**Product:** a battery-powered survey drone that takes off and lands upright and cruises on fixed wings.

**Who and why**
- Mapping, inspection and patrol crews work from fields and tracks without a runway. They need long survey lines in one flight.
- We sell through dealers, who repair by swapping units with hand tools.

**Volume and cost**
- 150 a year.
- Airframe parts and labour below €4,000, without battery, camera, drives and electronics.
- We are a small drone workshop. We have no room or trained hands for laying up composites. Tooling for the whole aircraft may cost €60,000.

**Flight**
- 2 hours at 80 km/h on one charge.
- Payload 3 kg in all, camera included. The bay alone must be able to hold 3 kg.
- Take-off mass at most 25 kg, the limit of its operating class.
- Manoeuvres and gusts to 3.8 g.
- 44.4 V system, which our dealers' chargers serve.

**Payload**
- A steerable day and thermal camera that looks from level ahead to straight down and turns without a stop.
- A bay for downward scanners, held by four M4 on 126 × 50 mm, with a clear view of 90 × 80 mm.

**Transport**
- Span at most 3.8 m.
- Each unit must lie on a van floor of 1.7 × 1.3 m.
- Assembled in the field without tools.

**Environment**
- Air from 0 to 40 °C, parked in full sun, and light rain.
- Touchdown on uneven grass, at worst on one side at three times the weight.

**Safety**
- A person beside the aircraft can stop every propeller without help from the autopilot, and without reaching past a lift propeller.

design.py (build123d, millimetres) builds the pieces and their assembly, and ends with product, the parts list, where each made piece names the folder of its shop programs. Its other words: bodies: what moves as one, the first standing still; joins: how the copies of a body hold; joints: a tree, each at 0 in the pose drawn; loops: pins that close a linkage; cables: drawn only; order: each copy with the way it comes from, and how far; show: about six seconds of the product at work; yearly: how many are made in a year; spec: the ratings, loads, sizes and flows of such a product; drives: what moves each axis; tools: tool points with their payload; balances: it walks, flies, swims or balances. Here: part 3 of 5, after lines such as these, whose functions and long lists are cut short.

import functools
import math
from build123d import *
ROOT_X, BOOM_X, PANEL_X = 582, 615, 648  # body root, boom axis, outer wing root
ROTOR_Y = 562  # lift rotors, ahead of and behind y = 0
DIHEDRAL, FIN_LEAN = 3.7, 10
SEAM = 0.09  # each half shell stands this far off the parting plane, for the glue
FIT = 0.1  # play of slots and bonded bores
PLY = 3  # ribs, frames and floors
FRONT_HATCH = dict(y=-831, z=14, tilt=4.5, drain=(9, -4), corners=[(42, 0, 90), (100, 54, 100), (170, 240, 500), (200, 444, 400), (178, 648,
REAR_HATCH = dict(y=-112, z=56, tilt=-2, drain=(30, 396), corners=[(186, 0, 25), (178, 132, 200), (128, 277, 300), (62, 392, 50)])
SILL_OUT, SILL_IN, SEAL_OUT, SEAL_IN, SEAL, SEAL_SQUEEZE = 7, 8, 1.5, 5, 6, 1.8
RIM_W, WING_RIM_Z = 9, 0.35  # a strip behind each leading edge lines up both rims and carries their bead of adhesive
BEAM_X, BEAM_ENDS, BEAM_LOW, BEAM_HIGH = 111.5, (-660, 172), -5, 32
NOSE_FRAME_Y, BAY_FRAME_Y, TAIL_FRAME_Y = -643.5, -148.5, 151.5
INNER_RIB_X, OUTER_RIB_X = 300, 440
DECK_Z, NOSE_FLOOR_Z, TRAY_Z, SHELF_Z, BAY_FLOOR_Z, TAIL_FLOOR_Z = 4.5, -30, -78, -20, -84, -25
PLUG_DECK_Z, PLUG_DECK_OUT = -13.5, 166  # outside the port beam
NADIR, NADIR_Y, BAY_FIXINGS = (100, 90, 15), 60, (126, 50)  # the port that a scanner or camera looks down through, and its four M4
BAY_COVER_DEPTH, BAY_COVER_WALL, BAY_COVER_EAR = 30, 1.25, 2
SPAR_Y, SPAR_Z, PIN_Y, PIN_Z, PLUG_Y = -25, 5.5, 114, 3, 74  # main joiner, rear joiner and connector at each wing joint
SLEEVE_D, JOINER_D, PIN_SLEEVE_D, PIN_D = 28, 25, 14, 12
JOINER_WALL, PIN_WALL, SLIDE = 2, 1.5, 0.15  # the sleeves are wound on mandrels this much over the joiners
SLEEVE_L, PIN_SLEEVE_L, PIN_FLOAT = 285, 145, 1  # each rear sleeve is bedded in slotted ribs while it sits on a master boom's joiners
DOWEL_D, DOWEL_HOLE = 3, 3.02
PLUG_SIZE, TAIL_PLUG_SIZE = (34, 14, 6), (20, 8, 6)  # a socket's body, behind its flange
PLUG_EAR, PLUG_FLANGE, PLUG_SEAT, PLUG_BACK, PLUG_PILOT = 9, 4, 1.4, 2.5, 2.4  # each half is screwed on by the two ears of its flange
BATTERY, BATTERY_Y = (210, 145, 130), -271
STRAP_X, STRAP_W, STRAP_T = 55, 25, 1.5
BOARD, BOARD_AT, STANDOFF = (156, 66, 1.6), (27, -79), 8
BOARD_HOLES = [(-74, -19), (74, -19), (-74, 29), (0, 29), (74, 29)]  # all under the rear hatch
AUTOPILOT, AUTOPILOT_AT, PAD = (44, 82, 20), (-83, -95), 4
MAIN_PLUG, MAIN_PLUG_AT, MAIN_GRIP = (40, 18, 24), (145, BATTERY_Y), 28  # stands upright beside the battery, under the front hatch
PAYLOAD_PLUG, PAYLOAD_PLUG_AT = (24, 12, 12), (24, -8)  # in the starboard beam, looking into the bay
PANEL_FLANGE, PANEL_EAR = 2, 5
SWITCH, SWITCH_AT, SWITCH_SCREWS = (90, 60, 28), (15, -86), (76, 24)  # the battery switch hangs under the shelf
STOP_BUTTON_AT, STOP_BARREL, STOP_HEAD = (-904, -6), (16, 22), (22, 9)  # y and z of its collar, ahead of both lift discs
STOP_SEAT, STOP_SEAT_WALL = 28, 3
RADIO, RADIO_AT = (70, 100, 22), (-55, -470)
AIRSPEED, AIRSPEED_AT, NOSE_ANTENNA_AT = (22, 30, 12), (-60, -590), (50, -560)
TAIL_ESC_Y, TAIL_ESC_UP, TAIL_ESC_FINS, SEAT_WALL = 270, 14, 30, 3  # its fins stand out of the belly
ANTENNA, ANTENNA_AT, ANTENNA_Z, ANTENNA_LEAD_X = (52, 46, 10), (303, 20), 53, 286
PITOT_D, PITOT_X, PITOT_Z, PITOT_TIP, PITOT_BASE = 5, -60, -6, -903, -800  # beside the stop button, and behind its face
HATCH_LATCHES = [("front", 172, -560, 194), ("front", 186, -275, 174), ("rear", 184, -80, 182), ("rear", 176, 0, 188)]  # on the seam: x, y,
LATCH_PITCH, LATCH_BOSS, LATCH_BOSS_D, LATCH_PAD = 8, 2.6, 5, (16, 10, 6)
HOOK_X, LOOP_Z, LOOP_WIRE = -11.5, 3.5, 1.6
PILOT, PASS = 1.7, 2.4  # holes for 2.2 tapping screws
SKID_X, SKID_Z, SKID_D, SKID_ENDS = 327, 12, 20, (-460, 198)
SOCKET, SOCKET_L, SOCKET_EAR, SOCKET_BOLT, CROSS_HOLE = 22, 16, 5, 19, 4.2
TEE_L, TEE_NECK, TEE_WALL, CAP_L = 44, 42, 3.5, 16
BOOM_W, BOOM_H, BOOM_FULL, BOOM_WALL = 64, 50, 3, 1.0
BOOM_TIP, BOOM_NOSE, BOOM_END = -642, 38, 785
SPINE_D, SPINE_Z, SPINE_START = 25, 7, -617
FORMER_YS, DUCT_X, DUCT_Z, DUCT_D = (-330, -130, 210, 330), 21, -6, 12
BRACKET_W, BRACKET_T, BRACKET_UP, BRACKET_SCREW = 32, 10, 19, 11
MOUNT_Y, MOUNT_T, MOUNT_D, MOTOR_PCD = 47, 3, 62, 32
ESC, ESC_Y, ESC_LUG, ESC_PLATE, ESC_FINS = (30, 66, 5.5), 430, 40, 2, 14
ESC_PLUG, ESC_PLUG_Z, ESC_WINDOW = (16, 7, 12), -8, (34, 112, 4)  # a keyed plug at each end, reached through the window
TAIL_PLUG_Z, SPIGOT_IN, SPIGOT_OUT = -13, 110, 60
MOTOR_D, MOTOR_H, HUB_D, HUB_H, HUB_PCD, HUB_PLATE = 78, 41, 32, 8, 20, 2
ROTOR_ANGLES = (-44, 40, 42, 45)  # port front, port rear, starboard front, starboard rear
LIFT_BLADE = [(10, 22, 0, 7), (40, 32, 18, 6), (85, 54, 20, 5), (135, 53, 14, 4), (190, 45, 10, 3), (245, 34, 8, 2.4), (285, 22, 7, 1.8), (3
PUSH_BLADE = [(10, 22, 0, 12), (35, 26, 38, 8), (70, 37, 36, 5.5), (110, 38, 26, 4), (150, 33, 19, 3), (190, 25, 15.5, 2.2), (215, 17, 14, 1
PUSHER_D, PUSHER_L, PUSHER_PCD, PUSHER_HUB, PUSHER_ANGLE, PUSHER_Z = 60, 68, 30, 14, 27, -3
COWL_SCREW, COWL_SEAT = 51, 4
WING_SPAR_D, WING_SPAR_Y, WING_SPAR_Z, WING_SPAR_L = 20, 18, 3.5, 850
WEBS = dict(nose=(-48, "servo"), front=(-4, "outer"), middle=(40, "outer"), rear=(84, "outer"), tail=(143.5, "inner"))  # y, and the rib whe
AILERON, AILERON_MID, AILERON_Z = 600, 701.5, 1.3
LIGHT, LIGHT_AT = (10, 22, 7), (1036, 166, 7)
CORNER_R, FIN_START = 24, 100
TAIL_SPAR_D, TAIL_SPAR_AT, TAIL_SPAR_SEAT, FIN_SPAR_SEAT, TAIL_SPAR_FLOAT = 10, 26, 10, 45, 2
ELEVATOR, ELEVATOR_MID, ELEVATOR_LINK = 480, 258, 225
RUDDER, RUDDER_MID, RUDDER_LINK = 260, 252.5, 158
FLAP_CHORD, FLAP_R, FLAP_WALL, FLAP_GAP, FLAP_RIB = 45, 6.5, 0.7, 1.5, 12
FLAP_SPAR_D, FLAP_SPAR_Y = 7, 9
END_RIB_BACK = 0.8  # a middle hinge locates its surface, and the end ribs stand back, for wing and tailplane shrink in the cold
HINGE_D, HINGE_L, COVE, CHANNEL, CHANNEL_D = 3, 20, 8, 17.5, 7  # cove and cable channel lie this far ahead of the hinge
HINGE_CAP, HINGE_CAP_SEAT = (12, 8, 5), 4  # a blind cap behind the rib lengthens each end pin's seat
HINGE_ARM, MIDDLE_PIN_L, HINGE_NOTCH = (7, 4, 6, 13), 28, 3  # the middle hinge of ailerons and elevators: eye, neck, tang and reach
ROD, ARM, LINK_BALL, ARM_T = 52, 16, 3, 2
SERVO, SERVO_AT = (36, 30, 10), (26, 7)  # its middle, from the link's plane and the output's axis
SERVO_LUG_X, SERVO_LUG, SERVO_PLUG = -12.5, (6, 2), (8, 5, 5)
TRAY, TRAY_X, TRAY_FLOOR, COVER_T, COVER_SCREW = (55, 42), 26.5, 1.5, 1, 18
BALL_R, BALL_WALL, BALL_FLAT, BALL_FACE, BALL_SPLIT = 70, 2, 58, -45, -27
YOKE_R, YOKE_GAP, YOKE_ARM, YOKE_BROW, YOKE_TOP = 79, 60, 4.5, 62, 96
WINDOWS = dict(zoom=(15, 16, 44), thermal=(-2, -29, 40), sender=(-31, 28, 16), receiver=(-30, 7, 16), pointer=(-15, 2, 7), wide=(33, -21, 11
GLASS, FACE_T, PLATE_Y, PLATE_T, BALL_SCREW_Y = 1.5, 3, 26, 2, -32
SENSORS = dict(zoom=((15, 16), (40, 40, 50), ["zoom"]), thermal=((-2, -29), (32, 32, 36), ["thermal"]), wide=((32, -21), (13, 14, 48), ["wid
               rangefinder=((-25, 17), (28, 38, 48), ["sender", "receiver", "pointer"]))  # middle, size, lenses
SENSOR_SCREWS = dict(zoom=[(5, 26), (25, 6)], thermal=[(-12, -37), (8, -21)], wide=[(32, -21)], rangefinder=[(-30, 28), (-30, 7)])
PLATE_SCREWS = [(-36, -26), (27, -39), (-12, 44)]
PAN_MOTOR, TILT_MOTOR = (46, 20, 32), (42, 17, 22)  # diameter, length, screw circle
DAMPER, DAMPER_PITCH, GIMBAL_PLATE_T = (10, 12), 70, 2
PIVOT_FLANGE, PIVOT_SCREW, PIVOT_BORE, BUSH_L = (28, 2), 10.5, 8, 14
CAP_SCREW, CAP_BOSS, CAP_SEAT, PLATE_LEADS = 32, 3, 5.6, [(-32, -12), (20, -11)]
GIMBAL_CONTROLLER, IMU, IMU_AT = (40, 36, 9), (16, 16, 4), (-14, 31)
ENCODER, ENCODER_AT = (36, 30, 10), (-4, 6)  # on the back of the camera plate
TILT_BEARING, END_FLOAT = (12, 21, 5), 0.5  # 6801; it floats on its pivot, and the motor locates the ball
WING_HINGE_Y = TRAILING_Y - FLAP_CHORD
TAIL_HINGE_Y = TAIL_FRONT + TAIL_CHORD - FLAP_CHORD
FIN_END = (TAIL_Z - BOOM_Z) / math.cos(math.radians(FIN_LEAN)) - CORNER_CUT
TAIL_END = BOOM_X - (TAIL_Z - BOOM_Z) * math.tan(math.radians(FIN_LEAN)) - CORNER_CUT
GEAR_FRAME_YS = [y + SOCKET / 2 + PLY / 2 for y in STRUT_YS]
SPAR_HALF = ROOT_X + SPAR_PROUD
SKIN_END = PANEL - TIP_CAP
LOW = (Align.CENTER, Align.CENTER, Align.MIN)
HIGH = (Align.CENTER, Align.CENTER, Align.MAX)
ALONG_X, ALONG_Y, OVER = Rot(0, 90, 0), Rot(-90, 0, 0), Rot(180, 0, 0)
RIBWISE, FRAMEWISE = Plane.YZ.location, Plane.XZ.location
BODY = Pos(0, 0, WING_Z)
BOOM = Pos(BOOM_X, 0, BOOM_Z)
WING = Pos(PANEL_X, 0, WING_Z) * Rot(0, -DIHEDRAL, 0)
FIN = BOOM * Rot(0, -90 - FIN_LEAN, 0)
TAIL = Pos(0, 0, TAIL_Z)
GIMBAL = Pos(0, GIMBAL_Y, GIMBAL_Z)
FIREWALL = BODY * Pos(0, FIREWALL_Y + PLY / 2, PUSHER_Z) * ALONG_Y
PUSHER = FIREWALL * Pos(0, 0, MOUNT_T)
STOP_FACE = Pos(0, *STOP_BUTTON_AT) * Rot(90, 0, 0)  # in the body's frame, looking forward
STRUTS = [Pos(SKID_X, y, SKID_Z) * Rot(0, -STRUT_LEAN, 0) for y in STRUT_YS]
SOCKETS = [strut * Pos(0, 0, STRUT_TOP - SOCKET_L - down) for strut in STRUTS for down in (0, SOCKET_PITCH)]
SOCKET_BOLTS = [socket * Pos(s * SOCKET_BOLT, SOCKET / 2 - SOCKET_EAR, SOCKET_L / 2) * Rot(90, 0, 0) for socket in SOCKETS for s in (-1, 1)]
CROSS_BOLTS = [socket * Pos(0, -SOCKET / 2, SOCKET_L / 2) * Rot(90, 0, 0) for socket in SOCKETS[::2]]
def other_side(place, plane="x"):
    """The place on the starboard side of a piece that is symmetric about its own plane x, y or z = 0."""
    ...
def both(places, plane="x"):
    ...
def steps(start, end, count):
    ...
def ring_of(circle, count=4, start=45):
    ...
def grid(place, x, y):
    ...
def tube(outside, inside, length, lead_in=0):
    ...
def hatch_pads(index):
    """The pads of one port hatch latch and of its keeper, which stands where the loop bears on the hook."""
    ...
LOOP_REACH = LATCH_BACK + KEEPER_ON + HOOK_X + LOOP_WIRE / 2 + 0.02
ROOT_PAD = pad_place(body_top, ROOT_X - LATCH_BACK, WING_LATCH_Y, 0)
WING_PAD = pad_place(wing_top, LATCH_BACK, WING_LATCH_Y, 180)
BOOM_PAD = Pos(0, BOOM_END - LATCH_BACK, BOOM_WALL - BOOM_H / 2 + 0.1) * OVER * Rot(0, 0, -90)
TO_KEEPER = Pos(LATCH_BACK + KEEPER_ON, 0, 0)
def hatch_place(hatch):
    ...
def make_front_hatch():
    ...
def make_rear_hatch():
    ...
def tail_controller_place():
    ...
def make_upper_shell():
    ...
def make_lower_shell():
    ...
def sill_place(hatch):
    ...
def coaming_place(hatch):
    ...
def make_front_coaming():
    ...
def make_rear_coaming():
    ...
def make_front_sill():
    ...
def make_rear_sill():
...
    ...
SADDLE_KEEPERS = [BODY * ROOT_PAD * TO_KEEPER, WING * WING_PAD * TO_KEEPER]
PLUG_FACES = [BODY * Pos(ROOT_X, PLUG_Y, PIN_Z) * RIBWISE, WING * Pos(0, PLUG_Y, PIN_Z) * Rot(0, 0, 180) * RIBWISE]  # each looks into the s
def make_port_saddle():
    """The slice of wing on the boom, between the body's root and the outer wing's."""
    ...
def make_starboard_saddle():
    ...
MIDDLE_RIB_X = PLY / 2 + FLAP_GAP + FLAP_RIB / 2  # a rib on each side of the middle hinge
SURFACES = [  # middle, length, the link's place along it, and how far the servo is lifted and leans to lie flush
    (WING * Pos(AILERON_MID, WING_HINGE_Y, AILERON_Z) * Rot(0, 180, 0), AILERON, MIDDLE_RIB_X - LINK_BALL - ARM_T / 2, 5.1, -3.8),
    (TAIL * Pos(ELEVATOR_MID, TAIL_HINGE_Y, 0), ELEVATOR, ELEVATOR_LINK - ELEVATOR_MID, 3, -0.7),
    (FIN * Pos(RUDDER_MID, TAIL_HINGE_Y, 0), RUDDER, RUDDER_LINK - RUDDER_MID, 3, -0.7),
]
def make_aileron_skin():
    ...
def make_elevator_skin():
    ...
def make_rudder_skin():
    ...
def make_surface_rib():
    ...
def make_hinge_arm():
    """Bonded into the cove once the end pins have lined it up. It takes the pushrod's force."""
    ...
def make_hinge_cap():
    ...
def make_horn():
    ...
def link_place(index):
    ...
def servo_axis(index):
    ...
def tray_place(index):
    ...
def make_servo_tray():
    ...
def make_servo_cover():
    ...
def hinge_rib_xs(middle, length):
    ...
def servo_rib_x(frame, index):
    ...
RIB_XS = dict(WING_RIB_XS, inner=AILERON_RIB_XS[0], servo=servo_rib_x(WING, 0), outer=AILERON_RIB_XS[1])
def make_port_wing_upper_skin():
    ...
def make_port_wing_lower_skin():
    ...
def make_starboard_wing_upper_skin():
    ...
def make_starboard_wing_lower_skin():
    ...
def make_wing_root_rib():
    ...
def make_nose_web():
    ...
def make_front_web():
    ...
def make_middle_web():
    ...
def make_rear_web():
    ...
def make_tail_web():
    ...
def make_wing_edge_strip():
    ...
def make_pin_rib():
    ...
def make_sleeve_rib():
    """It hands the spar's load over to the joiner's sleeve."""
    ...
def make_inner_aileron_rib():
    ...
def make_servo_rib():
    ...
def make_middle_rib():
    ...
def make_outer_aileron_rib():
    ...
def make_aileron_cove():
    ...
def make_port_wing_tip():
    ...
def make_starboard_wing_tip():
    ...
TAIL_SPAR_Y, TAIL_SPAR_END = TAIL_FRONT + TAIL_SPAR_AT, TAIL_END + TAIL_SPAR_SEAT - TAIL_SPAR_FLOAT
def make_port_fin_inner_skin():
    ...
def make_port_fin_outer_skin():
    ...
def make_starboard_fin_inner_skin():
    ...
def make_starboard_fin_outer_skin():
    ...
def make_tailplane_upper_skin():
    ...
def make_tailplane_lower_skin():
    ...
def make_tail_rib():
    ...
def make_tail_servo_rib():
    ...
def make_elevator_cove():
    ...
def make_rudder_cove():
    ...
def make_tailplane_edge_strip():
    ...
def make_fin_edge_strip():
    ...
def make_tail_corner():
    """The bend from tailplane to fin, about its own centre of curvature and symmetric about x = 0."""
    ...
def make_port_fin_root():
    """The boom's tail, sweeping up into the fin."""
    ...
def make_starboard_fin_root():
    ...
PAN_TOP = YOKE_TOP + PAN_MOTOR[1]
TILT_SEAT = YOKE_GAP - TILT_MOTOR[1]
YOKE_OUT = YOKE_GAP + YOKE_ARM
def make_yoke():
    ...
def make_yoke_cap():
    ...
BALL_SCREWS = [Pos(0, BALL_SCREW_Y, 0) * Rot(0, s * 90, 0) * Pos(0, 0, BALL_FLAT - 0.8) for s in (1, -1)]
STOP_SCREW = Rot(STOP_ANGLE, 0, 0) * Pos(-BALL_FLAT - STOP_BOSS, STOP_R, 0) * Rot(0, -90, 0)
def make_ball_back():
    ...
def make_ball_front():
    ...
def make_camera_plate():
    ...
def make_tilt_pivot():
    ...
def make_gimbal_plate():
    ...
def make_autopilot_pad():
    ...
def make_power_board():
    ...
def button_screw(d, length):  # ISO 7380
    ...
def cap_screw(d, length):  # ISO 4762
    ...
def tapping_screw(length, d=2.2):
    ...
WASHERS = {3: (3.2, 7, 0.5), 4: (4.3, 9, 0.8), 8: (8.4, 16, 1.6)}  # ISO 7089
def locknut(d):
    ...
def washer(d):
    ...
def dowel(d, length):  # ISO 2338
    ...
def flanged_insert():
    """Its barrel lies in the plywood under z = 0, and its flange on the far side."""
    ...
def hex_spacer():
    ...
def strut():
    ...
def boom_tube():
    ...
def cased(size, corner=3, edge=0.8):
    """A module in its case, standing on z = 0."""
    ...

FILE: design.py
def stator(foot, core, circle, shaft):
    """foot and core: diameter, height."""
    with BuildPart() as part:
        Cylinder(foot[0] / 2, foot[1], align=LOW)
        Cylinder(12, core[1], align=LOW)
        with BuildSketch(Plane.XY.offset(foot[1] + 4)):
            Circle(core[0] / 2)
            with PolarLocations(core[0] / 2, 12):
                Rectangle(core[0] / 2, 2, mode=Mode.SUBTRACT)
        extrude(amount=core[1] - foot[1] - 4)
        with Locations((0, 0, 2)):
            Cylinder(shaft / 2 + 0.03, core[1], align=LOW, mode=Mode.SUBTRACT)
        with Locations(*ring_of(circle)):
            Cylinder(2, foot[1], align=LOW, mode=Mode.SUBTRACT)
    return part.part


def bell(d, start, top, boss, height, shaft):
    """An outrunner's bell with its vents, propeller seat and shaft."""
    with BuildPart() as part:
        with Locations((0, 0, start)):
            Cylinder(d / 2, top - start, align=LOW)
        chamfer(part.edges().filter_by(GeomType.CIRCLE).sort_by(Axis.Z)[-1], 2.5)
        Cylinder(d / 2 - 4, top - 4, align=LOW, mode=Mode.SUBTRACT)
        with BuildSketch(Plane.XY.offset(top)):
            with PolarLocations((d / 2 - 4 + boss / 2) / 2, 8):
                SlotOverall(d / 2 - boss / 2 - 7, 8)
        extrude(amount=-5, mode=Mode.SUBTRACT)
        with Locations((0, 0, top - 4)):
            Cylinder(boss / 2, height - top + 4, align=LOW)
        with Locations((0, 0, 2.05)):
            Cylinder(shaft / 2, top - 4, align=LOW)
    return part.part


def lift_stator():
    return stator((MOUNT_D - 2, 7), (MOTOR_D - 9, MOTOR_H - 8), MOTOR_PCD, 10)


def lift_rotor():
    body = bell(MOTOR_D, 8, MOTOR_H - 3, HUB_D, MOTOR_H, 10)
    with BuildPart() as rotor:
        add(body)
        with Locations((0, 0, MOTOR_H)):
            Cylinder(2.95, HUB_H, align=LOW)
            with Locations(*ring_of(HUB_PCD)):
                Cylinder(1.5, 7, align=HIGH, mode=Mode.SUBTRACT)
    return rotor.part


def pusher_stator():
    return stator((PUSHER_D - 4, 7), (PUSHER_D - 9, PUSHER_L - 11), PUSHER_PCD, 8)


def pusher_rotor():
    body = bell(PUSHER_D, 8, PUSHER_L - 6, 26, PUSHER_L, 8)
    with BuildPart() as rotor:
        add(body)
        with Locations((0, 0, PUSHER_L)):
            Cylinder(4, PUSHER_HUB + 14, align=LOW)
    return rotor.part


def propeller(rows, hub, thick, bore, circle, hand):
    """Two blades that blow toward -z, and so pull toward +z, when they turn about +z by their hand."""
    sections = []
    for radius, chord, angle, deep in rows:
        turn = Pos(radius, 0, thick / 2) * Rot(hand * angle, 0, 0)
        sides = [[(turn * Pos(0, hand * chord / 2 * math.cos(a), s * deep / 2 * math.sin(a) * (1 + 0.3 * math.cos(a)))).position for a in steps(0, math.pi, 6)] for s in (1, -1)]
        sections.append(Wire([Edge.make_spline(side, parameters=steps(0, 1, 6)) for side in sides]))
    blade = Solid.make_loft(sections)
    with BuildPart() as prop:
        add([blade, blade.rotate(Axis.Z, 180)])
        Cylinder(hub / 2 + 1, 3 * thick, mode=Mode.SUBTRACT)
        Cylinder(hub / 2 + 2, thick, align=LOW)
        Cylinder(bore / 2, thick, align=LOW, mode=Mode.SUBTRACT)
        if circle:
            with Locations(*ring_of(circle)):
                Cylinder(1.6, thick, align=LOW, mode=Mode.SUBTRACT)
    return prop.part


def tongue(size, length, play=0):
    """A plug's keyed nose under z = 0, with its lead-in; with play, the socket's cavity."""
    with BuildPart() as nose:
        with BuildSketch():
            Trapezoid(0.85 * size[0] + play, 0.7 * size[1] + play, 80)
        extrude(amount=-length - play)
        if not play:
            chamfer(nose.edges().group_by(Axis.Z)[0], size[1] / 10)
    return nose.part


def lead_plug(size, length):
    """A plug on the end of a lead, standing on its socket's face."""
    body, nose = cased(size, size[1] / 5, 0.6), tongue(size, length)
    with BuildPart() as plug:
        add([body, nose])
    return plug.part


ESC_SOCKETS = [Pos(0, s * ESC[1] / 2, ESC_PLUG_Z) * Rot(-90 * s, 0, 0) for s in (-1, 1)]


def speed_controller(fins):
    """Its lugs lie under z = 0 and its fins point down, between two sockets."""
    cavity = tongue(ESC_PLUG, 6, 2 * FIT)
    with BuildPart() as esc:
        with BuildSketch():
            RectangleRounded(BRACKET_W, 2 * ESC_LUG + BRACKET_T, 4)
            with GridLocations(2 * BRACKET_SCREW, 2 * ESC_LUG, 2, 2):
                Circle(2.25, mode=Mode.SUBTRACT)
        extrude(amount=-ESC_PLATE)
        Box(ESC[0] - 4, ESC[1] - 4, ESC[2], align=LOW)
        Box(*ESC, align=HIGH)
        with GridLocations(4, 0, 7, 1):
            Box(1.2, ESC[1] - 16, fins, align=HIGH)
        with Locations(*ESC_SOCKETS):
            Box(ESC_PLUG[0] + 2, ESC_PLUG[1] + 1, 8, align=HIGH)
            add(cavity, mode=Mode.SUBTRACT)
    return esc.part


def panel_socket(size):
    """Its flange lies under z = 0, on the panel."""
    cavity = tongue(size, size[2] / 2, 2 * FIT)
    with BuildPart() as socket:
        with BuildSketch():
            RectangleRounded(size[0] + 4 * PANEL_EAR, size[1] + 2, 4)
            with GridLocations(size[0] + 2 * PANEL_EAR, 0, 2, 1):
                Circle(1.6, mode=Mode.SUBTRACT)
        extrude(amount=-PANEL_FLANGE)
        with BuildSketch():
            RectangleRounded(*size[:2], 4)
        extrude(amount=-size[2])
        add(cavity, mode=Mode.SUBTRACT)
    return socket.part


def joint_half(size, corner, back):
    """Either half of a blind-mate pair: its flange on z = 0 and its body under it. Its contacts float in it."""
    with BuildPart() as half:
        with BuildSketch():
            RectangleRounded(size[0] + 2 * PLUG_EAR, size[1], corner)
        extrude(amount=PLUG_FLANGE)
        with BuildSketch():
            RectangleRounded(*size[:2], corner)
        extrude(amount=-back)
        with GridLocations(size[0] + PLUG_EAR, 0, 2, 1):
            Cylinder(1.55, PLUG_FLANGE, align=LOW, mode=Mode.SUBTRACT)
            with Locations((0, 0, PLUG_SEAT)):
                Cylinder(2.95, PLUG_FLANGE, align=LOW, mode=Mode.SUBTRACT)
    return half.part


def joint_socket(size, corner):
    half, cavity = joint_half(size, corner, size[2]), tongue(size, PLUG_FLANGE + size[2] - 1.5, 2 * FIT)
    with BuildPart() as socket:
        add(half)
        with Locations((0, 0, PLUG_FLANGE)):
            add(cavity, mode=Mode.SUBTRACT)
    return socket.part


TO_PLUG = Pos(0, 0, 2 * PLUG_FLANGE) * OVER


def joint_plug(size, corner):
    """Drawn as it sits on its socket."""
    half, nose = joint_half(size, corner, PLUG_BACK), tongue(size, PLUG_FLANGE + size[2] - 1.5)
    with BuildPart() as plug:
        with Locations(TO_PLUG):
            add(half)
        with Locations((0, 0, PLUG_FLANGE)):
            add(nose)
    return plug.part


def latch():
    """A draw latch, shut: base, lever and wire loop."""
    with BuildPart() as part:
        with Locations((-5, 0, 0)):
            Box(32, 10, 1, align=LOW)
        with BuildSketch(Plane.XZ):
            Polygon((-24, 3), (-21, 1), (11, 1), (11, 4.5), (9, 6), (-14, 6), align=None)
        extrude(amount=5, both=True)
        with Locations((0, 0, 1)):
            Box(15, 6.4, 6, align=LOW, mode=Mode.SUBTRACT)
        with BuildSketch(Plane.XY.offset(LOOP_Z)):
            with Locations(((LOOP_REACH - 12) / 2, 0)):
                RectangleRounded(LOOP_REACH + 12 + LOOP_WIRE, 11 + 2 * LOOP_WIRE, 2.6)
                RectangleRounded(LOOP_REACH + 12 - LOOP_WIRE, 11, 1, mode=Mode.SUBTRACT)
        extrude(amount=LOOP_WIRE / 2, both=True)
        with GridLocations(LATCH_PITCH, 0, 2, 1):
            Cylinder(PASS / 2, 1, align=LOW, mode=Mode.SUBTRACT)
    return part.part


def keeper():
    with BuildPart() as part:
        with BuildSketch(Plane.XZ):
            Polygon((HOOK_X - 1.2, 0), (HOOK_X, 0), (HOOK_X, 7), (HOOK_X + 2, 7), (HOOK_X + 2, 8), (HOOK_X - 1.2, 8), align=None)
        extrude(amount=2, both=True)
        with BuildSketch():
            with Locations(((HOOK_X + 7.8) / 2, 0)):
                RectangleRounded(10.2 - HOOK_X, 9, 2)
            with GridLocations(LATCH_PITCH, 0, 2, 1):
                Circle(PASS / 2, mode=Mode.SUBTRACT)
        extrude(amount=1)
    return part.part


SERVO_SOCKET = Pos(SERVO[0] / 2, 0, 0) * RIBWISE


def servo_case():
    cavity = SERVO_SOCKET * tongue(SERVO_PLUG, 4, 2 * FIT)
    with BuildPart() as case:
        Box(*SERVO)
        chamfer(case.edges().filter_by(Axis.X), 0.8)
        with Locations((SERVO_LUG_X, 0)):
            Box(SERVO_LUG[0], TRAY[1] - 0.4, SERVO_LUG[1])
            with GridLocations(0, 2 * COVER_SCREW, 1, 2):
                Cylinder(PASS / 2, SERVO_LUG[1], mode=Mode.SUBTRACT)
        with Locations(Pos(-SERVO[0] / 2, -SERVO_AT[1], 0) * ALONG_X):
            Cylinder(2.53, 8, align=LOW, mode=Mode.SUBTRACT)
        add(cavity, mode=Mode.SUBTRACT)
    return case.part


def servo_output():
    face = SERVO_AT[0] - SERVO[0] / 2
    with BuildPart() as output:
        with BuildSketch(Plane.YZ.offset(LINK_BALL)):
            Circle(4)
            with Locations((0, ARM / 2)):
                SlotCenterToCenter(ARM, 5.6, rotation=90)
            with Locations((0, ARM)):
                Circle(1.1, mode=Mode.SUBTRACT)
        extrude(amount=ARM_T)
        with Locations(Pos(LINK_BALL, 0, 0) * ALONG_X):
            Cylinder(4, face - LINK_BALL - 0.1, align=LOW)
            Cylinder(2.5, face - LINK_BALL + 7.9, align=LOW)
    return output.part


def link_ball():
    with BuildPart() as part:
        Sphere(2.4)
        Cylinder(1.6, 2 * LINK_BALL)
        Cylinder(1.02, 2 * LINK_BALL, mode=Mode.SUBTRACT)
    return part.part


def pushrod():
    """From the servo's ball at the origin to the horn's, along y."""
    with BuildPart() as rod:
        Cylinder(1.25, ROD, rotation=(-90, 0, 0), align=LOW)
        with Locations((0, 6, 0), (0, ROD - 6, 0)):
            Cylinder(1.7, 12, rotation=(90, 0, 0))
        with Locations((0, 0, 0), (0, ROD, 0)):
            Cylinder(3.8, 3.6, rotation=(0, 90, 0))
            Sphere(2.43, rotation=(0, 90, 0), mode=Mode.SUBTRACT)
    return rod.part


def skid_cap():
    with BuildPart() as cap:
        with Locations((0, 0, 3)):
            Cylinder(SKID_Z, CAP_L, align=HIGH)
        fillet(cap.edges().filter_by(GeomType.CIRCLE).sort_by(Axis.Z)[-1], 2.5)
        Cylinder(SKID_D / 2 + 0.02, CAP_L, align=HIGH, mode=Mode.SUBTRACT)
    return cap.part


def pitot():
    """The probe points along -y from its foot, which is bonded under the nose deck."""
    with BuildPart() as probe:
        Cylinder(PITOT_D / 2, PITOT_BASE - PITOT_TIP, rotation=(90, 0, 0), align=LOW)
        chamfer(probe.edges().filter_by(GeomType.CIRCLE).sort_by(Axis.Y)[0], 1.2)
        with Locations((0, -8, DECK_Z - PLY / 2 - PITOT_Z - FIT)):
            Box(12, 16, 13, align=HIGH)
        Cylinder(0.8, PITOT_BASE - PITOT_TIP, rotation=(90, 0, 0), align=LOW, mode=Mode.SUBTRACT)
    return probe.part


def battery_strap():
    with BuildPart() as strap:
        with BuildSketch(Plane.YZ):
            with Locations((0, (BATTERY[2] - PLY) / 2)):
                RectangleRounded(BATTERY[1] + 2 * STRAP_T, BATTERY[2] + PLY + 2 * STRAP_T, STRAP_T)
                Rectangle(BATTERY[1], BATTERY[2] + PLY, mode=Mode.SUBTRACT)
            with Locations((-20, BATTERY[2] + STRAP_T + 2)):
                Rectangle(30, 5)
        extrude(amount=STRAP_W / 2, both=True)
    return strap.part


def battery_switch():
    """It hangs from z = 0."""
    case = cased(SWITCH)
    with BuildPart() as switch:
        with Locations(OVER):
            add(case)
        with GridLocations(*SWITCH_SCREWS, 2, 2):
            Cylinder(2, 7, align=HIGH, mode=Mode.SUBTRACT)
    return switch.part

def stop_button():
    """Its collar lies on z = 0, outside the skin."""
    with BuildPart() as button:
        Cylinder(STOP_BARREL[0] / 2, STOP_BARREL[1], align=HIGH)
        Cylinder(STOP_BARREL[0] / 2 + 2, 2, align=LOW)
        Cylinder(STOP_BARREL[0] / 2 - 2, STOP_HEAD[1], align=LOW)
        with Locations((0, 0, STOP_HEAD[1])):
            Cylinder(STOP_HEAD[0] / 2, 4, align=HIGH)
        fillet(button.edges().filter_by(GeomType.CIRCLE).sort_by(Axis.Z)[-1], 3)
    return button.part


def button_nut():
    return tube(STOP_BARREL[0] + 4, STOP_BARREL[0], 3, 0.4)


def cable_bush():
    """Lines a bare hole in metal; its flange lies under z = 0."""
    with BuildPart() as bush:
        Cylinder(PIVOT_BORE / 2 - 0.05, BUSH_L, align=LOW)
        Cylinder(PIVOT_BORE / 2 + 1.5, 1, align=HIGH)
        Cylinder(PIVOT_BORE / 2 - 0.9, 2 * BUSH_L, mode=Mode.SUBTRACT)
    return bush.part


def gimbal_motor_half(motor, bore, stem):
    """One half of a torque motor, from its screw face at z = 0; the stator's stem runs in the rotor."""
    d, length, circle = motor
    with BuildPart() as half:
        Cylinder(d / 2, length / 2 - 0.05, align=LOW)
        if stem:
            Cylinder(bore / 2 + 1.5, length - 1, align=LOW)
        Cylinder(bore / 2 + (0 if stem else 1.53), length, align=LOW, mode=Mode.SUBTRACT)
        with Locations(*ring_of(circle)):
            Cylinder(1.5, 6, align=LOW, mode=Mode.SUBTRACT)
    return half.part


def slip_ring():
    with BuildPart() as ring:
        Cylinder(11, 2, align=LOW)
        Cylinder(6.2, 19, align=HIGH)
        Cylinder(3.9, 24, align=HIGH)
    return ring.part


def damper():
    with BuildPart() as bobbin:
        Cylinder(DAMPER[0] / 2, DAMPER[1], align=LOW)
        with Locations((0, 0, DAMPER[1] / 2)):
            Torus(DAMPER[0] / 2 + 2, 3.2, mode=Mode.SUBTRACT)
        with Locations((0, 0, 2.5), (0, 0, DAMPER[1] - 2.5)):
            Cylinder(1.5, 5, mode=Mode.SUBTRACT)
    return bobbin.part


def sensor(name):
    """A camera module on the front of its plate, drawn in x and z of the ball with its lenses along +z."""
    at, size, lenses = SENSORS[name]
    with BuildPart() as module:
        with BuildSketch():
            with Locations(at):
                RectangleRounded(*size[:2], 4)
        extrude(amount=size[2])
        with BuildSketch(Plane.XY.offset(size[2])):
            for lens in lenses:
                with Locations(WINDOWS[lens][:2]):
                    Circle(WINDOWS[lens][2] / 2 - 2)
        extrude(amount=PLATE_Y - BALL_FACE - FACE_T - 1 - size[2])
        with Locations(*SENSOR_SCREWS[name]):
            Cylinder(1.5, 6, align=LOW, mode=Mode.SUBTRACT)
    return module.part


def window(d):
    with BuildPart() as pane:
        Cylinder(d / 2, GLASS, align=LOW)
    return pane.part


# Places. Lists that hold both sides have the port copies first.
def on_floor(name, at):
    return BODY * Pos(*at, FLOORS[name][2] + PLY / 2)


def ribs(frame, *xs):
    return both([frame * Pos(x, 0, 0) * RIBWISE for x in xs], "z")


def rings(places, circle):
    return [place * at for place in places for at in ring_of(circle)]


def sunk(places, depth):
    """Under the head of each screw, looking along its shank."""
    return [place * Pos(0, 0, -depth) * OVER for place in places]


def across(y):
    return BODY * Pos(0, y, 0) * FRAMEWISE


BOARD_SEAT = on_floor("shelf", BOARD_AT)
BOARD_TOP = BOARD_SEAT * Pos(0, 0, STANDOFF + BOARD[2])
BOARD_SPACERS = [BOARD_SEAT * Pos(*at, 0) for at in BOARD_HOLES]
MAIN_SOCKET = BODY * Pos(*MAIN_PLUG_AT, PLUG_DECK_Z + PLY / 2 + PANEL_FLANGE) * Rot(0, 0, 90)
PAYLOAD_SOCKET = BODY * Pos(PLY / 2 + PANEL_FLANGE - BEAM_X, *PAYLOAD_PLUG_AT) * RIBWISE
SOCKET_SCREWS = [at * Pos(s * (size[0] / 2 + PANEL_EAR), 0, 0) for at, size in ((MAIN_SOCKET, MAIN_PLUG), (PAYLOAD_SOCKET, PAYLOAD_PLUG)) for s in (-1, 1)]
BAY = on_floor("bay", (0, NADIR_Y))
SWITCH_SEAT = on_floor("shelf", SWITCH_AT) * Pos(0, 0, -PLY)
STOP_BUTTON, STOP_NUT = (BODY * STOP_FACE * Pos(0, 0, z) for z in (0, -STOP_SEAT_WALL - 3))
PACK = on_floor("tray", (0, BATTERY_Y))
ANTENNA_SEAT = BODY * Pos(*ANTENNA_AT, ANTENNA_Z)
TONGUES = [BODY * hatch_place(FRONT_HATCH), BODY * hatch_place(REAR_HATCH) * Pos(0, REAR_HATCH["corners"][-1][1], 0) * Rot(0, 0, 180)]
TAIL_ESC = BODY * tail_controller_place()
BOOM_ESCS = [at * Pos(0, s * ESC_Y, SPINE_Z - BRACKET_UP) for at in both([BOOM]) for s in (-1, 1)]
ESC_FIXINGS = [at for esc in (*BOOM_ESCS, TAIL_ESC) for at in grid(esc, 2 * BRACKET_SCREW, 2 * ESC_LUG)]
INSERTS = [*grid(BAY, *BAY_FIXINGS), *sunk(ESC_FIXINGS[-4:], 0), *(at * Pos(0, 0, -SOCKET) for at in both(CROSS_BOLTS)), *(FIREWALL * at for at in FIREWALL_FIXINGS)]
GEAR_NUTS = sunk(both(SOCKET_BOLTS), SOCKET_EAR + PLY)
LIFT = both([BOOM * Pos(0, s * ROTOR_Y, SPINE_Z + BRACKET_UP + MOUNT_T) for s in (-1, 1)])
BELLS = [motor * Rot(0, 0, angle) for motor, angle in zip(LIFT, ROTOR_ANGLES)]
HUBS = [at * Pos(0, 0, MOTOR_H) for at in BELLS]
PUSHER_BELL = PUSHER * Rot(0, 0, PUSHER_ANGLE)
PUSHER_NOSE = PUSHER_BELL * Pos(0, 0, PUSHER_L + PUSHER_HUB)  # the propeller lies turned over, so that it pushes toward the nose

LATCH_PADS, KEEPER_PADS = ([BODY * hatch_pads(k)[half] for k in range(len(HATCH_LATCHES))] for half in (0, 1))
JOINT_PADS = [BODY * ROOT_PAD, WING * WING_PAD, BOOM * BOOM_PAD]
LATCHES = both([pad * Pos(0, 0, LATCH_BOSS) for pad in (*LATCH_PADS, *JOINT_PADS)], "y")
KEEPERS = both([pad * Pos(0, 0, LATCH_BOSS) for pad in (*KEEPER_PADS, *SADDLE_KEEPERS, BOOM * BOOM_PAD * TO_KEEPER)], "y")
MAIN_JOINER, REAR_JOINER = (BODY * Pos(BOOM_X, y, z) for y, z in ((SPAR_Y, SPAR_Z), (PIN_Y, PIN_Z)))
BOOM_BACK = BOOM * Pos(0, BOOM_END, TAIL_PLUG_Z) * ALONG_Y
JOINT_FACES = [(PLUG_SIZE, both(PLUG_FACES)), (TAIL_PLUG_SIZE, both([BOOM_BACK]))]
JOINT_SCREWS = [face * half * Pos(s * (size[0] + PLUG_EAR) / 2, 0, PLUG_SEAT) for size, faces in JOINT_FACES for face in faces for half in (Pos(), TO_PLUG) for s in (-1, 1)]
CORNER = TAIL * Pos(TAIL_END, 0, -CORNER_R) * Rot(0, (90 - FIN_LEAN) / 2, 0)
FIN_RIB_XS = [FIN_START + PLY / 2, *hinge_rib_xs(RUDDER_MID, RUDDER), FIN_END - PLY / 2]
TAIL_RIB_XS = [*hinge_rib_xs(ELEVATOR_MID, ELEVATOR), TAIL_END - PLY / 2]

THREE = range(len(SURFACES))
HINGES = both([surface[0] for surface in SURFACES])
SERVO_AXES = both([servo_axis(k) for k in THREE], "y")
HORNS = both([link_place(k) * Pos(LINK_BALL + ARM_T / 2, 0, 0) for k in THREE])
BALLS = both([place(k) * Pos(0, 0, ARM) * Rot(0, -90, 0) for k in THREE for place in (servo_axis, link_place)])
LINK_SCREWS = [at * Pos(0, 0, LINK_BALL) for at in BALLS]
SERVOS = [tray_place(k) * Pos(SERVO_AT[0] - TRAY_X, 0, 0) for k in THREE]
HINGE_ENDS = both([at * Rot(0, s * 90, 0) * Pos(0, 0, length / 2 + FLAP_GAP + PLY) * Rot(0, 0, 90) for at, length, *_ in SURFACES for s in (-1, 1)])
MIDDLE_HINGES = [surface[0] for surface in SURFACES[:2]]  # a rudder is short, and its link lies near an end pin
COVERS = [tray_place(k) * Pos(0, 0, SERVO[2] / 2) for k in THREE]

PAN_MOUNT = GIMBAL * Pos(0, 0, PAN_TOP)
TILT_STATOR, TILT_ROTOR = GIMBAL * Pos(YOKE_GAP, 0, 0) * Rot(0, -90, 0), GIMBAL * Pos(TILT_SEAT, 0, 0) * ALONG_X
PIVOT = GIMBAL * Pos(-YOKE_OUT - PIVOT_FLANGE[1], 0, 0) * ALONG_X
TILT_BEARING_AT = GIMBAL * Pos(-BALL_FLAT, 0, 0) * ALONG_X
CAMERAS = GIMBAL * Pos(0, PLATE_Y, 0) * FRAMEWISE
YOKE_CAPS = [GIMBAL, GIMBAL * Rot(0, 0, 180)]
DAMPERS = grid(PAN_MOUNT * Pos(0, 0, GIMBAL_PLATE_T), DAMPER_PITCH, DAMPER_PITCH)
PANES = {name: GIMBAL * Pos(x, BALL_FACE, z) * ALONG_Y for name, (x, z, _) in WINDOWS.items()}


def flap_skins(index):
    return both([SURFACES[index][0] * Rot(0, turn, 0) * Pos(0, 0, SEAM) for turn in (0, 180)])


def flap_rib_xs(index):
    """One at each end, one under the horn, and one on each side of a middle hinge."""
    _, length, link, *_ = SURFACES[index]
    middle = (-MIDDLE_RIB_X, MIDDLE_RIB_X) if index < len(MIDDLE_HINGES) else ()
    end = (length - FLAP_RIB) / 2 - (END_RIB_BACK if middle else 0)
    return sorted({-end, end, link + LINK_BALL + ARM_T / 2, *middle})


def pushrod_place(index):
    return servo_axis(index) * Pos(0, 0, ARM) * Rot(-math.degrees(math.asin(SURFACES[index][3] / ROD)), 0, 0)


def cove_place(frame, middle, hinge_y):
    return both([frame * Pos(middle, hinge_y - COVE - PLY / 2, 0) * FRAMEWISE], "z")


if __name__ == "__main__":
    def copies(piece, places):
        return [at * piece for at in places]

    def flap_spars(index):
        place, length, *_ = SURFACES[index]
        return copies(tube(FLAP_SPAR_D, FLAP_SPAR_D - 2, length - 2), both([place * Pos(1 - length / 2, FLAP_SPAR_Y, 0) * ALONG_X]))

    def dowels(length, middles):
        return copies(dowel(DOWEL_D, length), both([at * Pos(0, 0, -length / 2) for at in middles]))

    def webs(piece, name):
        return copies(piece, both([WING * Pos(0, WEBS[name][0], 0) * FRAMEWISE], "z"))

    UP, DOWN = Pos(0, 0, SEAM), Pos(0, 0, -SEAM)
    button = functools.cache(button_screw)
    assembly = Compound(children=[
        BODY * UP * make_upper_shell(),  # Upper shell-1
        BODY * DOWN * make_lower_shell(),  # Lower shell-1
        BODY * hatch_place(FRONT_HATCH) * make_front_hatch(),  # Front hatch-1
        BODY * hatch_place(REAR_HATCH) * make_rear_hatch(),  # Rear hatch-1
        BODY * sill_place(FRONT_HATCH) * make_front_sill(),  # Front sill-1
        BODY * sill_place(REAR_HATCH) * make_rear_sill(),  # Rear sill-1
        BODY * sill_place(FRONT_HATCH) * Pos(0, 0, (PLY + SEAL) / 2) * make_front_seal(),  # Front seal-1
        BODY * sill_place(REAR_HATCH) * Pos(0, 0, (PLY + SEAL) / 2) * make_rear_seal(),  # Rear seal-1
        BODY * coaming_place(FRONT_HATCH) * make_front_coaming(),  # Front coaming-1
        BODY * coaming_place(REAR_HATCH) * make_rear_coaming(),  # Rear coaming-1
        *copies(make_latch_pad(), both([*LATCH_PADS, *KEEPER_PADS], "y")),  # Latch pad
        *copies(make_joint_pad(), both(JOINT_PADS, "y")),  # Joint pad
        *copies(make_hatch_tongue(), TONGUES),  # Hatch tongue
        *copies(make_body_edge_strip(), both([BODY], "z")),  # Body edge strip
        *copies(latch(), LATCHES),  # Latch
        *copies(keeper(), KEEPERS),  # Keeper
        *copies(tapping_screw(9.5), [at * Pos(s * LATCH_PITCH / 2, 0, 1) for pair in zip(LATCHES, KEEPERS) for at in pair for s in (-1, 1)]),  # Latch screw
        ANTENNA_SEAT * make_antenna_base(),  # Antenna base-1
        ANTENNA_SEAT * cased(ANTENNA, 5, 2),  # Wing antenna-1
        BODY * Pos(PITOT_X, PITOT_BASE, PITOT_Z) * pitot(),  # Pitot tube-1
        *copies(make_beam(), ribs(BODY, BEAM_X)),  # Beam
        across(NOSE_FRAME_Y) * make_nose_frame(),  # Nose frame-1
        across(GEAR_FRAME_YS[0]) * make_front_gear_frame(),  # Front gear frame-1
        across(BAY_FRAME_Y) * make_bay_frame(),  # Bay frame-1
        *copies(make_rear_gear_frame(), both([across(GEAR_FRAME_YS[1])], "z")),  # Rear gear frame
        across(TAIL_FRAME_Y) * make_tail_frame(),  # Tail frame-1
        FIREWALL * Pos(0, 0, -PLY / 2) * make_firewall(),  # Firewall-1
        BODY * Pos(0, 0, DECK_Z) * make_nose_deck(),  # Nose deck-1
        BODY * Pos(0, 0, NOSE_FLOOR_Z) * make_nose_floor(),  # Nose floor-1
        BODY * Pos(0, 0, BAY_FLOOR_Z) * make_bay_floor(),  # Bay floor-1
        BAY * make_bay_cover(),  # Bay cover-1
        *copies(flanged_insert(), INSERTS),  # Flanged insert
        *copies(button(4, 8), grid(BAY * Pos(0, 0, BAY_COVER_EAR), *BAY_FIXINGS)),  # Bay screw, nylon patch
        BODY * Pos(0, 0, SHELF_Z) * make_shelf(),  # Shelf-1
        BODY * Pos(0, 0, TRAY_Z) * make_battery_tray(),  # Battery tray-1
        BODY * Pos(0, 0, PLUG_DECK_Z) * make_plug_deck(),  # Plug deck-1
        BODY * Pos(0, 0, TAIL_FLOOR_Z) * make_tail_floor(),  # Tail floor-1
        *copies(make_inner_rib(), ribs(BODY, INNER_RIB_X)),  # Inner rib
        *copies(make_outer_rib(), ribs(BODY, OUTER_RIB_X)),  # Outer rib
        *copies(make_body_root_rib(), ribs(BODY, ROOT_X - PLY / 2)),  # Body root rib
        BODY * Pos(-SPAR_HALF, SPAR_Y, SPAR_Z) * ALONG_X * tube(SLEEVE_D, JOINER_D + SLIDE, 2 * SPAR_HALF),  # Centre spar-1
        *copies(tube(PIN_SLEEVE_D, PIN_D + SLIDE, PIN_SLEEVE_L), both([at * Pos(x, PIN_Y, joiner_z(at, PIN_Z)) * ALONG_X for at, x in ((BODY, ROOT_X - PIN_SLEEVE_L), (WING, 0))])),  # Rear sleeve
        *copies(joint_socket(PLUG_SIZE, 4), both(PLUG_FACES)),  # Wing socket
        *copies(joint_plug(PLUG_SIZE, 4), both(PLUG_FACES)),  # Wing plug
        *copies(tapping_screw(9.5, 2.9), JOINT_SCREWS),  # Connector screw
        PACK * cased(BATTERY, 6, 2),  # Battery-1
        *copies(battery_strap(), both([PACK * Pos(STRAP_X, 0, 0)])),  # Battery strap
        MAIN_SOCKET * panel_socket(MAIN_PLUG),  # Main socket-1
        PAYLOAD_SOCKET * panel_socket(PAYLOAD_PLUG),  # Payload socket-1
        *copies(cap_screw(3, 12), SOCKET_SCREWS),  # Socket screw
        *copies(washer(3), sunk(SOCKET_SCREWS, PANEL_FLANGE + PLY)),  # Socket washer
        *copies(locknut(3), sunk(SOCKET_SCREWS, PANEL_FLANGE + PLY + WASHERS[3][2])),  # Socket nut
        MAIN_SOCKET * lead_plug((*MAIN_PLUG[:2], MAIN_GRIP), MAIN_PLUG[2] / 2),  # Battery plug-1
        SWITCH_SEAT * battery_switch(),  # Battery switch-1
        *copies(button(4, 8), grid(SWITCH_SEAT * Pos(0, 0, PLY), *SWITCH_SCREWS)),  # Switch screw, thread lock
        STOP_BUTTON * make_button_seat(),  # Button seat-1
        STOP_BUTTON * stop_button(),  # Stop button-1
        STOP_NUT * button_nut(),  # Button nut-1
        BOARD_SEAT * Pos(0, 0, STANDOFF) * make_power_board(),  # Power board-1
        *copies(hex_spacer(), BOARD_SPACERS),  # Board spacer
        *copies(button(3, 6), [BOARD_TOP * Pos(*at, 0) for at in BOARD_HOLES]),  # Board screw, thread lock
        *copies(washer(3), sunk(BOARD_SPACERS, PLY)),  # Board washer
        *copies(locknut(3), sunk(BOARD_SPACERS, PLY + WASHERS[3][2])),  # Board nut
        on_floor("shelf", AUTOPILOT_AT) * Pos(0, 0, PAD / 2) * make_autopilot_pad(),  # Autopilot pad-1
        on_floor("shelf", AUTOPILOT_AT) * Pos(0, 0, PAD) * cased(AUTOPILOT, 4),  # Autopilot-1
        on_floor("nose", RADIO_AT) * cased(RADIO),  # Data link-1
        on_floor("nose", AIRSPEED_AT) * cased(AIRSPEED),  # Airspeed sensor-1
        on_floor("nose", NOSE_ANTENNA_AT) * cased(ANTENNA, 5, 2),  # Nose antenna-1
        PUSHER * pusher_stator(),  # Pusher stator-1
        PUSHER_BELL * pusher_rotor(),  # Pusher rotor-1
        PUSHER_NOSE * OVER * propeller(PUSH_BLADE, 26, PUSHER_HUB, 8.1, 0, -1),  # Pusher propeller-1
        PUSHER_NOSE * washer(8),  # Pusher washer-1
        PUSHER_NOSE * Pos(0, 0, WASHERS[8][2]) * locknut(8),  # Pusher nut-1
        *copies(button(4, 8), sunk(rings([PUSHER], PUSHER_PCD), MOUNT_T)),  # Pusher screw, thread lock
        PUSHER * Pos(0, 0, -MOUNT_T / 2) * make_pusher_plate(),  # Pusher plate-1
        *copies(button(4, 8), [PUSHER * at for at in FIREWALL_FIXINGS[:4]]),  # Firewall screw, thread lock
        FIREWALL * make_cowl(),  # Cowl-1
        *copies(button(4, 10), [FIREWALL * at * Pos(0, 0, COWL_SEAT) for at in FIREWALL_FIXINGS[4:]]),  # Cowl screw, nylon patch
        *copies(speed_controller(ESC_FINS), BOOM_ESCS),  # Speed controller
        *copies(lead_plug(ESC_PLUG, 6), [esc * at for esc in BOOM_ESCS for at in ESC_SOCKETS]),  # Controller plug
        TAIL_ESC * make_controller_seat(),  # Controller seat-1
        TAIL_ESC * speed_controller(TAIL_ESC_FINS),  # Tail controller-1
        *copies(lead_plug(ESC_PLUG, 6), [TAIL_ESC * at for at in ESC_SOCKETS]),  # Tail controller plug
        *copies(button(4, 8), sunk(ESC_FIXINGS, ESC_PLATE)),  # Controller screw, nylon patch
        *copies(make_gear_socket(), both(SOCKETS)),  # Gear socket
        *copies(cap_screw(4, 16), both(SOCKET_BOLTS)),  # Gear bolt
        *copies(cap_screw(4, 30), both(CROSS_BOLTS)),  # Cross bolt, nylon patch
        *copies(washer(4), GEAR_NUTS),  # Gear washer
        *copies(locknut(4), [at * Pos(0, 0, WASHERS[4][2]) for at in GEAR_NUTS]),  # Gear nut
        *copies(strut(), both([at * Pos(0, 0, SKID_Z) for at in STRUTS])),  # Strut
        *copies(make_skid_tee(), both(STRUTS)),  # Skid tee
        *copies(tube(SKID_D, SKID_D - 2, SKID_ENDS[1] - SKID_ENDS[0]), both([Pos(SKID_X, SKID_ENDS[0], SKID_Z) * ALONG_Y])),  # Skid
        *copies(skid_cap(), both([Pos(SKID_X, y, SKID_Z) * Rot(turn, 0, 0) for y, turn in zip(SKID_ENDS, (90, -90))])),  # Skid cap
        *copies(make_boom_upper_shell(), both([BOOM * UP])),  # Boom upper shell
        *copies(make_boom_lower_shell(), both([BOOM * BOOM_LOWER])),  # Boom lower shell
        *copies(boom_tube(), both([BOOM * Pos(0, SPINE_START, SPINE_Z) * ALONG_Y])),  # Boom tube
        *copies(make_boom_seam_strip(), both([BOOM * Pos(s * (strip_x() - BOOM_WALL / 2), sum(STRIP_ENDS) / 2, 0) * RIBWISE for s in (-1, 1)])),  # Boom seam strip
        *copies(make_boom_former(), both([BOOM * Pos(0, y, 0) * FRAMEWISE for y in FORMER_YS])),  # Boom former
        *copies(make_boom_end_former(), both([BOOM * Pos(0, BOOM_END - PLY / 2, 0) * FRAMEWISE])),  # Boom end former
        *copies(make_boom_bracket(), both([*map(hard_place, BRACKET_YS), *(hard_place(y) * Rot(0, 0, 180) for y in ESC_BRACKET_YS)])),  # Boom bracket
        *copies(make_main_hard_point(), both([hard_place(SPAR_Y)], "z")),  # Main hard point
        *copies(make_rear_hard_point(), both([hard_place(PIN_Y)], "z")),  # Rear hard point
        BOOM * make_port_saddle(),  # Port saddle-1
        other_side(BOOM) * make_starboard_saddle(),  # Starboard saddle-1
        *copies(make_main_joiner(), both([MAIN_JOINER], "y")),  # Main joiner
        *copies(make_rear_joiner(), both([REAR_JOINER], "y")),  # Rear joiner
        *dowels(30, [*(BOOM * Pos(0, y, SPINE_Z) * ALONG_X for y in COLLAR_YS), MAIN_JOINER * ALONG_Y]),  # Collar dowel
        *dowels(18, [REAR_JOINER * ALONG_Y]),  # Joiner dowel
        *copies(make_motor_plate(), [at * Pos(0, 0, -MOUNT_T / 2) for at in LIFT]),  # Motor plate
        *copies(button(4, 8), [at for motor in LIFT for at in grid(motor, 2 * BRACKET_SCREW, 2 * MOUNT_Y)]),  # Mount screw, thread lock
        *copies(lift_stator(), LIFT),  # Lift stator
        *copies(button(4, 8), sunk(rings(LIFT, MOTOR_PCD), MOUNT_T)),  # Motor screw, thread lock
        *copies(lift_rotor(), BELLS),  # Lift rotor
        *copies(propeller(LIFT_BLADE, HUB_D - 4, HUB_H, 6, HUB_PCD, -1), HUBS[::3]),  # Clockwise propeller
        *copies(propeller(LIFT_BLADE, HUB_D - 4, HUB_H, 6, HUB_PCD, 1), HUBS[1:3]),  # Anticlockwise propeller
        *copies(make_propeller_plate(), [at * Pos(0, 0, HUB_H + HUB_PLATE / 2) for at in HUBS]),  # Propeller plate
        *copies(cap_screw(3, 16), rings([at * Pos(0, 0, HUB_H + HUB_PLATE) for at in HUBS], HUB_PCD)),  # Propeller screw, thread lock
        *copies(joint_socket(TAIL_PLUG_SIZE, 2), both([BOOM_BACK])),  # Tail socket
        *copies(joint_plug(TAIL_PLUG_SIZE, 2), both([BOOM_BACK])),  # Tail plug
        WING * UP * make_port_wing_upper_skin(),  # Port wing upper skin-1
        WING * DOWN * make_port_wing_lower_skin(),  # Port wing lower skin-1
        other_side(WING * UP) * make_starboard_wing_upper_skin(),  # Starboard wing upper skin-1
        other_side(WING * DOWN) * make_starboard_wing_lower_skin(),  # Starboard wing lower skin-1
        *copies(make_wing_root_rib(), ribs(WING, PLY / 2)),  # Wing root rib
        *copies(make_pin_rib(), ribs(WING, RIB_XS["pin"])),  # Pin rib
        *copies(make_sleeve_rib(), ribs(WING, RIB_XS["sleeve"])),  # Sleeve rib
        *copies(make_inner_aileron_rib(), ribs(WING, RIB_XS["inner"])),  # Inner aileron rib
        *copies(make_servo_rib(), ribs(WING, RIB_XS["servo"])),  # Servo rib
        *copies(make_middle_rib(), ribs(WING, RIB_XS["middle"])),  # Middle rib
        *copies(make_outer_aileron_rib(), ribs(WING, RIB_XS["outer"])),  # Outer aileron rib
        *copies(make_aileron_cove(), cove_place(WING, AILERON_MID, WING_HINGE_Y)),  # Aileron cove
        *webs(make_nose_web(), "nose"),  # Nose web
        *webs(make_front_web(), "front"),  # Front web
        *webs(make_middle_web(), "middle"),  # Middle web
        *webs(make_rear_web(), "rear"),  # Rear web
        *webs(make_tail_web(), "tail"),  # Tail web
        *copies(make_wing_edge_strip(), both([WING * Pos(0, 0, WING_RIM_Z)], "z")),  # Wing edge strip
        *copies(tube(WING_SPAR_D, WING_SPAR_D - 2, WING_SPAR_L), both([WING * Pos(PLY / 3, WING_SPAR_Y, WING_SPAR_Z) * ALONG_X])),  # Wing spar
        *copies(tube(SLEEVE_D, JOINER_D + SLIDE, SLEEVE_L), both([WING * Pos(0, SPAR_Y, joiner_z(WING, SPAR_Z)) * ALONG_X])),  # Wing sleeve
        WING * Pos(SKIN_END, 0, 0) * make_port_wing_tip(),  # Port wing tip-1
        other_side(WING * Pos(SKIN_END, 0, 0)) * make_starboard_wing_tip(),  # Starboard wing tip-1
        WING * Pos(*LIGHT_AT) * cased(LIGHT, 4, 2.5),  # Port light-1
        other_side(WING * Pos(*LIGHT_AT)) * cased(LIGHT, 4, 2.5),  # Starboard light-1
        BOOM * make_port_fin_root(),  # Port fin root-1
        other_side(BOOM) * make_starboard_fin_root(),  # Starboard fin root-1
        *copies(tube(SPINE_D - 2 - FIT, SPINE_D - 5, SPIGOT_IN + SPIGOT_OUT, 0.8), both([BOOM * Pos(0, BOOM_END - SPIGOT_IN, SPINE_Z) * ALONG_Y])),  # Tail spigot
        FIN * UP * make_port_fin_inner_skin(),  # Port fin inner skin-1
        FIN * DOWN * make_port_fin_outer_skin(),  # Port fin outer skin-1
        other_side(FIN * UP) * make_starboard_fin_inner_skin(),  # Starboard fin inner skin-1
        other_side(FIN * DOWN) * make_starboard_fin_outer_skin(),  # Starboard fin outer skin-1
        TAIL * UP * make_tailplane_upper_skin(),  # Tailplane upper skin-1
        TAIL * DOWN * make_tailplane_lower_skin(),  # Tailplane lower skin-1
        *copies(make_tail_rib(), [*ribs(FIN, *FIN_RIB_XS), *ribs(TAIL, *TAIL_RIB_XS)]),  # Tail rib
        *copies(make_tail_servo_rib(), [*ribs(FIN, servo_rib_x(FIN, 2)), *ribs(TAIL, servo_rib_x(TAIL, 1))]),  # Tail servo rib
        *copies(make_rudder_cove(), cove_place(FIN, RUDDER_MID, TAIL_HINGE_Y)),  # Rudder cove
        *copies(make_elevator_cove(), cove_place(TAIL, ELEVATOR_MID, TAIL_HINGE_Y)),  # Elevator cove

        *copies(tube(TAIL_SPAR_D, TAIL_SPAR_D - 2, FIN_END - FIN_START + FIN_SPAR_SEAT + TAIL_SPAR_SEAT - TAIL_SPAR_FLOAT), both([FIN * Pos(FIN_START - FIN_SPAR_SEAT, TAIL_SPAR_Y, 0) * ALONG_X])),  # Fin spar
        TAIL * Pos(-TAIL_SPAR_END, TAIL_SPAR_Y, 0) * ALONG_X * tube(TAIL_SPAR_D, TAIL_SPAR_D - 2, 2 * TAIL_SPAR_END),  # Tailplane spar-1
        TAIL * make_tailplane_edge_strip(),  # Tailplane edge strip-1
        *copies(make_fin_edge_strip(), both([FIN], "z")),  # Fin edge strip
        *copies(make_tail_corner(), both([CORNER])),  # Tail corner
        *copies(make_aileron_skin(), flap_skins(0)),  # Aileron skin
        *copies(make_elevator_skin(), flap_skins(1)),  # Elevator skin
        *copies(make_rudder_skin(), flap_skins(2)),  # Rudder skin
        *copies(make_surface_rib(), both([SURFACES[k][0] * Pos(x, 0, 0) for k in THREE for x in flap_rib_xs(k)])),  # Surface rib
        *flap_spars(0),  # Aileron spar
        *flap_spars(1),  # Elevator spar
        *flap_spars(2),  # Rudder spar
        *copies(dowel(HINGE_D, HINGE_L), [at * Pos(0, 0, HINGE_CAP_SEAT - HINGE_L) for at in HINGE_ENDS]),  # Hinge pin
        *copies(make_hinge_cap(), HINGE_ENDS),  # Hinge cap
        *copies(make_hinge_arm(), both([at * RIBWISE for at in MIDDLE_HINGES], "z")),  # Hinge arm
        *dowels(MIDDLE_PIN_L, [at * ALONG_X for at in MIDDLE_HINGES]),  # Middle hinge pin
        *copies(make_horn(), HORNS),  # Horn
        *copies(make_servo_tray(), both([tray_place(k) for k in THREE], "y")),  # Servo tray
        *copies(servo_case(), both(SERVOS, "z")),  # Servo
        *copies(lead_plug(SERVO_PLUG, 4), [at * SERVO_SOCKET for at in both(SERVOS, "z")]),  # Servo plug
        *copies(tapping_screw(6.5), both([at * Pos(SERVO_LUG_X, s * COVER_SCREW, SERVO_LUG[1] / 2) for at in SERVOS for s in (-1, 1)])),  # Servo screw
        *copies(servo_output(), SERVO_AXES),  # Servo arm
        *copies(make_servo_cover(), both([at * Pos(0, 0, COVER_T / 2) for at in COVERS], "z")),  # Servo cover
        *copies(tapping_screw(9.5), both([at * Pos(0, s * COVER_SCREW, COVER_T) for at in COVERS for s in (-1, 1)])),  # Cover screw
        *copies(pushrod(), both([pushrod_place(k) for k in THREE])),  # Pushrod
        *copies(link_ball(), BALLS),  # Link ball
        *copies(cap_screw(2, 12), LINK_SCREWS),  # Link screw
        *copies(locknut(2), sunk(LINK_SCREWS, 2 * LINK_BALL + ARM_T)),  # Link nut
        *copies(damper(), DAMPERS),  # Damper
        *copies(button(3, 6), [*sunk(DAMPERS, GIMBAL_PLATE_T), *(at * Pos(0, 0, DAMPER[1] + PLY) for at in DAMPERS)]),  # Damper screw, thread lock
        PAN_MOUNT * Pos(0, 0, GIMBAL_PLATE_T / 2) * make_gimbal_plate(),  # Gimbal plate-1
        PAN_MOUNT * Pos(0, 0, GIMBAL_PLATE_T) * slip_ring(),  # Slip ring-1
        PAN_MOUNT * OVER * gimbal_motor_half(PAN_MOTOR, 12.6, True),  # Pan stator-1
        GIMBAL * Pos(0, 0, YOKE_TOP) * gimbal_motor_half(PAN_MOTOR, 12.6, False),  # Pan rotor-1
        *copies(button(3, 6), rings([PAN_MOUNT * Pos(0, 0, GIMBAL_PLATE_T)], PAN_MOTOR[2])),  # Pan stator screw, thread lock
        *copies(button(3, 8), rings(sunk([GIMBAL * Pos(0, 0, YOKE_TOP)], 3), PAN_MOTOR[2])),  # Pan rotor screw, nylon patch
        GIMBAL * make_yoke(),  # Yoke-1
        *copies(make_yoke_cap(), YOKE_CAPS),  # Yoke cap
        *copies(tapping_screw(9.5), [cap * Pos(YOKE_OUT + CAP_SEAT, s * CAP_SCREW, 0) * ALONG_X for cap in YOKE_CAPS for s in (-1, 1)]),  # Cap screw
        GIMBAL * Pos(0, 46, YOKE_TOP - 3) * OVER * cased(GIMBAL_CONTROLLER),  # Gimbal controller-1
        TILT_STATOR * gimbal_motor_half(TILT_MOTOR, 8, True),  # Tilt stator-1
        TILT_ROTOR * gimbal_motor_half(TILT_MOTOR, 8, False),  # Tilt rotor-1
        *copies(button(3, 8), rings(sunk([TILT_STATOR], YOKE_ARM), TILT_MOTOR[2])),  # Tilt stator screw, nylon patch
        *copies(button(3, 8), rings(sunk([TILT_ROTOR], 3), TILT_MOTOR[2])),  # Tilt rotor screw, nylon patch
        PIVOT * make_tilt_pivot(),  # Tilt pivot-1
        *copies(tapping_screw(6.5), sunk([PIVOT * Pos(0, s * PIVOT_SCREW, 0) for s in (-1, 1)], 0)),  # Pivot screw
        *copies(cable_bush(), [PIVOT, *(CAMERAS * Pos(*at, -PLATE_T) for at in PLATE_LEADS)]),  # Cable bush
        TILT_BEARING_AT * tube(14.9, TILT_BEARING[0], TILT_BEARING[2]),  # Tilt bearing inner ring-1
        TILT_BEARING_AT * tube(TILT_BEARING[1], 15, TILT_BEARING[2]),  # Tilt bearing outer ring-1
        GIMBAL * make_ball_back(),  # Ball back-1
        GIMBAL * STOP_SCREW * tapping_screw(9.5, 2.9),  # Stop screw-1
        GIMBAL * make_ball_front(),  # Ball front-1
        *copies(tapping_screw(6.5), [GIMBAL * at for at in BALL_SCREWS]),  # Ball screw
        CAMERAS * Pos(0, 0, -PLATE_T / 2) * make_camera_plate(),  # Camera plate-1
        *copies(tapping_screw(9.5), [CAMERAS * Pos(*at, 0) for at in PLATE_SCREWS]),  # Plate screw
        CAMERAS * sensor("zoom"),  # Zoom camera-1
        CAMERAS * sensor("thermal"),  # Thermal camera-1
        CAMERAS * sensor("wide"),  # Wide camera-1
        CAMERAS * sensor("rangefinder"),  # Rangefinder-1
        *copies(button(3, 6), sunk([CAMERAS * Pos(*at, 0) for screws in SENSOR_SCREWS.values() for at in screws], PLATE_T)),  # Sensor screw, thread lock
        CAMERAS * Pos(*IMU_AT, -PLATE_T) * OVER * cased(IMU, 1, 0.4),  # Inertial sensor-1
        CAMERAS * Pos(*ENCODER_AT, -PLATE_T) * OVER * cased(ENCODER),  # Video encoder-1
        PANES["zoom"] * window(WINDOWS["zoom"][2]),  # Zoom window-1
        PANES["thermal"] * window(WINDOWS["thermal"][2]),  # Thermal window-1
        *copies(window(WINDOWS["sender"][2]), [PANES["sender"], PANES["receiver"]]),  # Rangefinder window
        PANES["pointer"] * window(WINDOWS["pointer"][2]),  # Pointer window-1
        PANES["wide"] * window(WINDOWS["wide"][2]),  # Wide window-1
    ])


# The product's lists
SIDES = ("Port", "Starboard")
X, Y, Z = (1, 0, 0), (0, 1, 0), (0, 0, 1)
FORE, BELOW = (0, -1, 0), (0, 0, -1)
SURFACE_NAMES = [f"{side.lower()} {name}" for side in SIDES for name in ("aileron", "elevator", "rudder")]
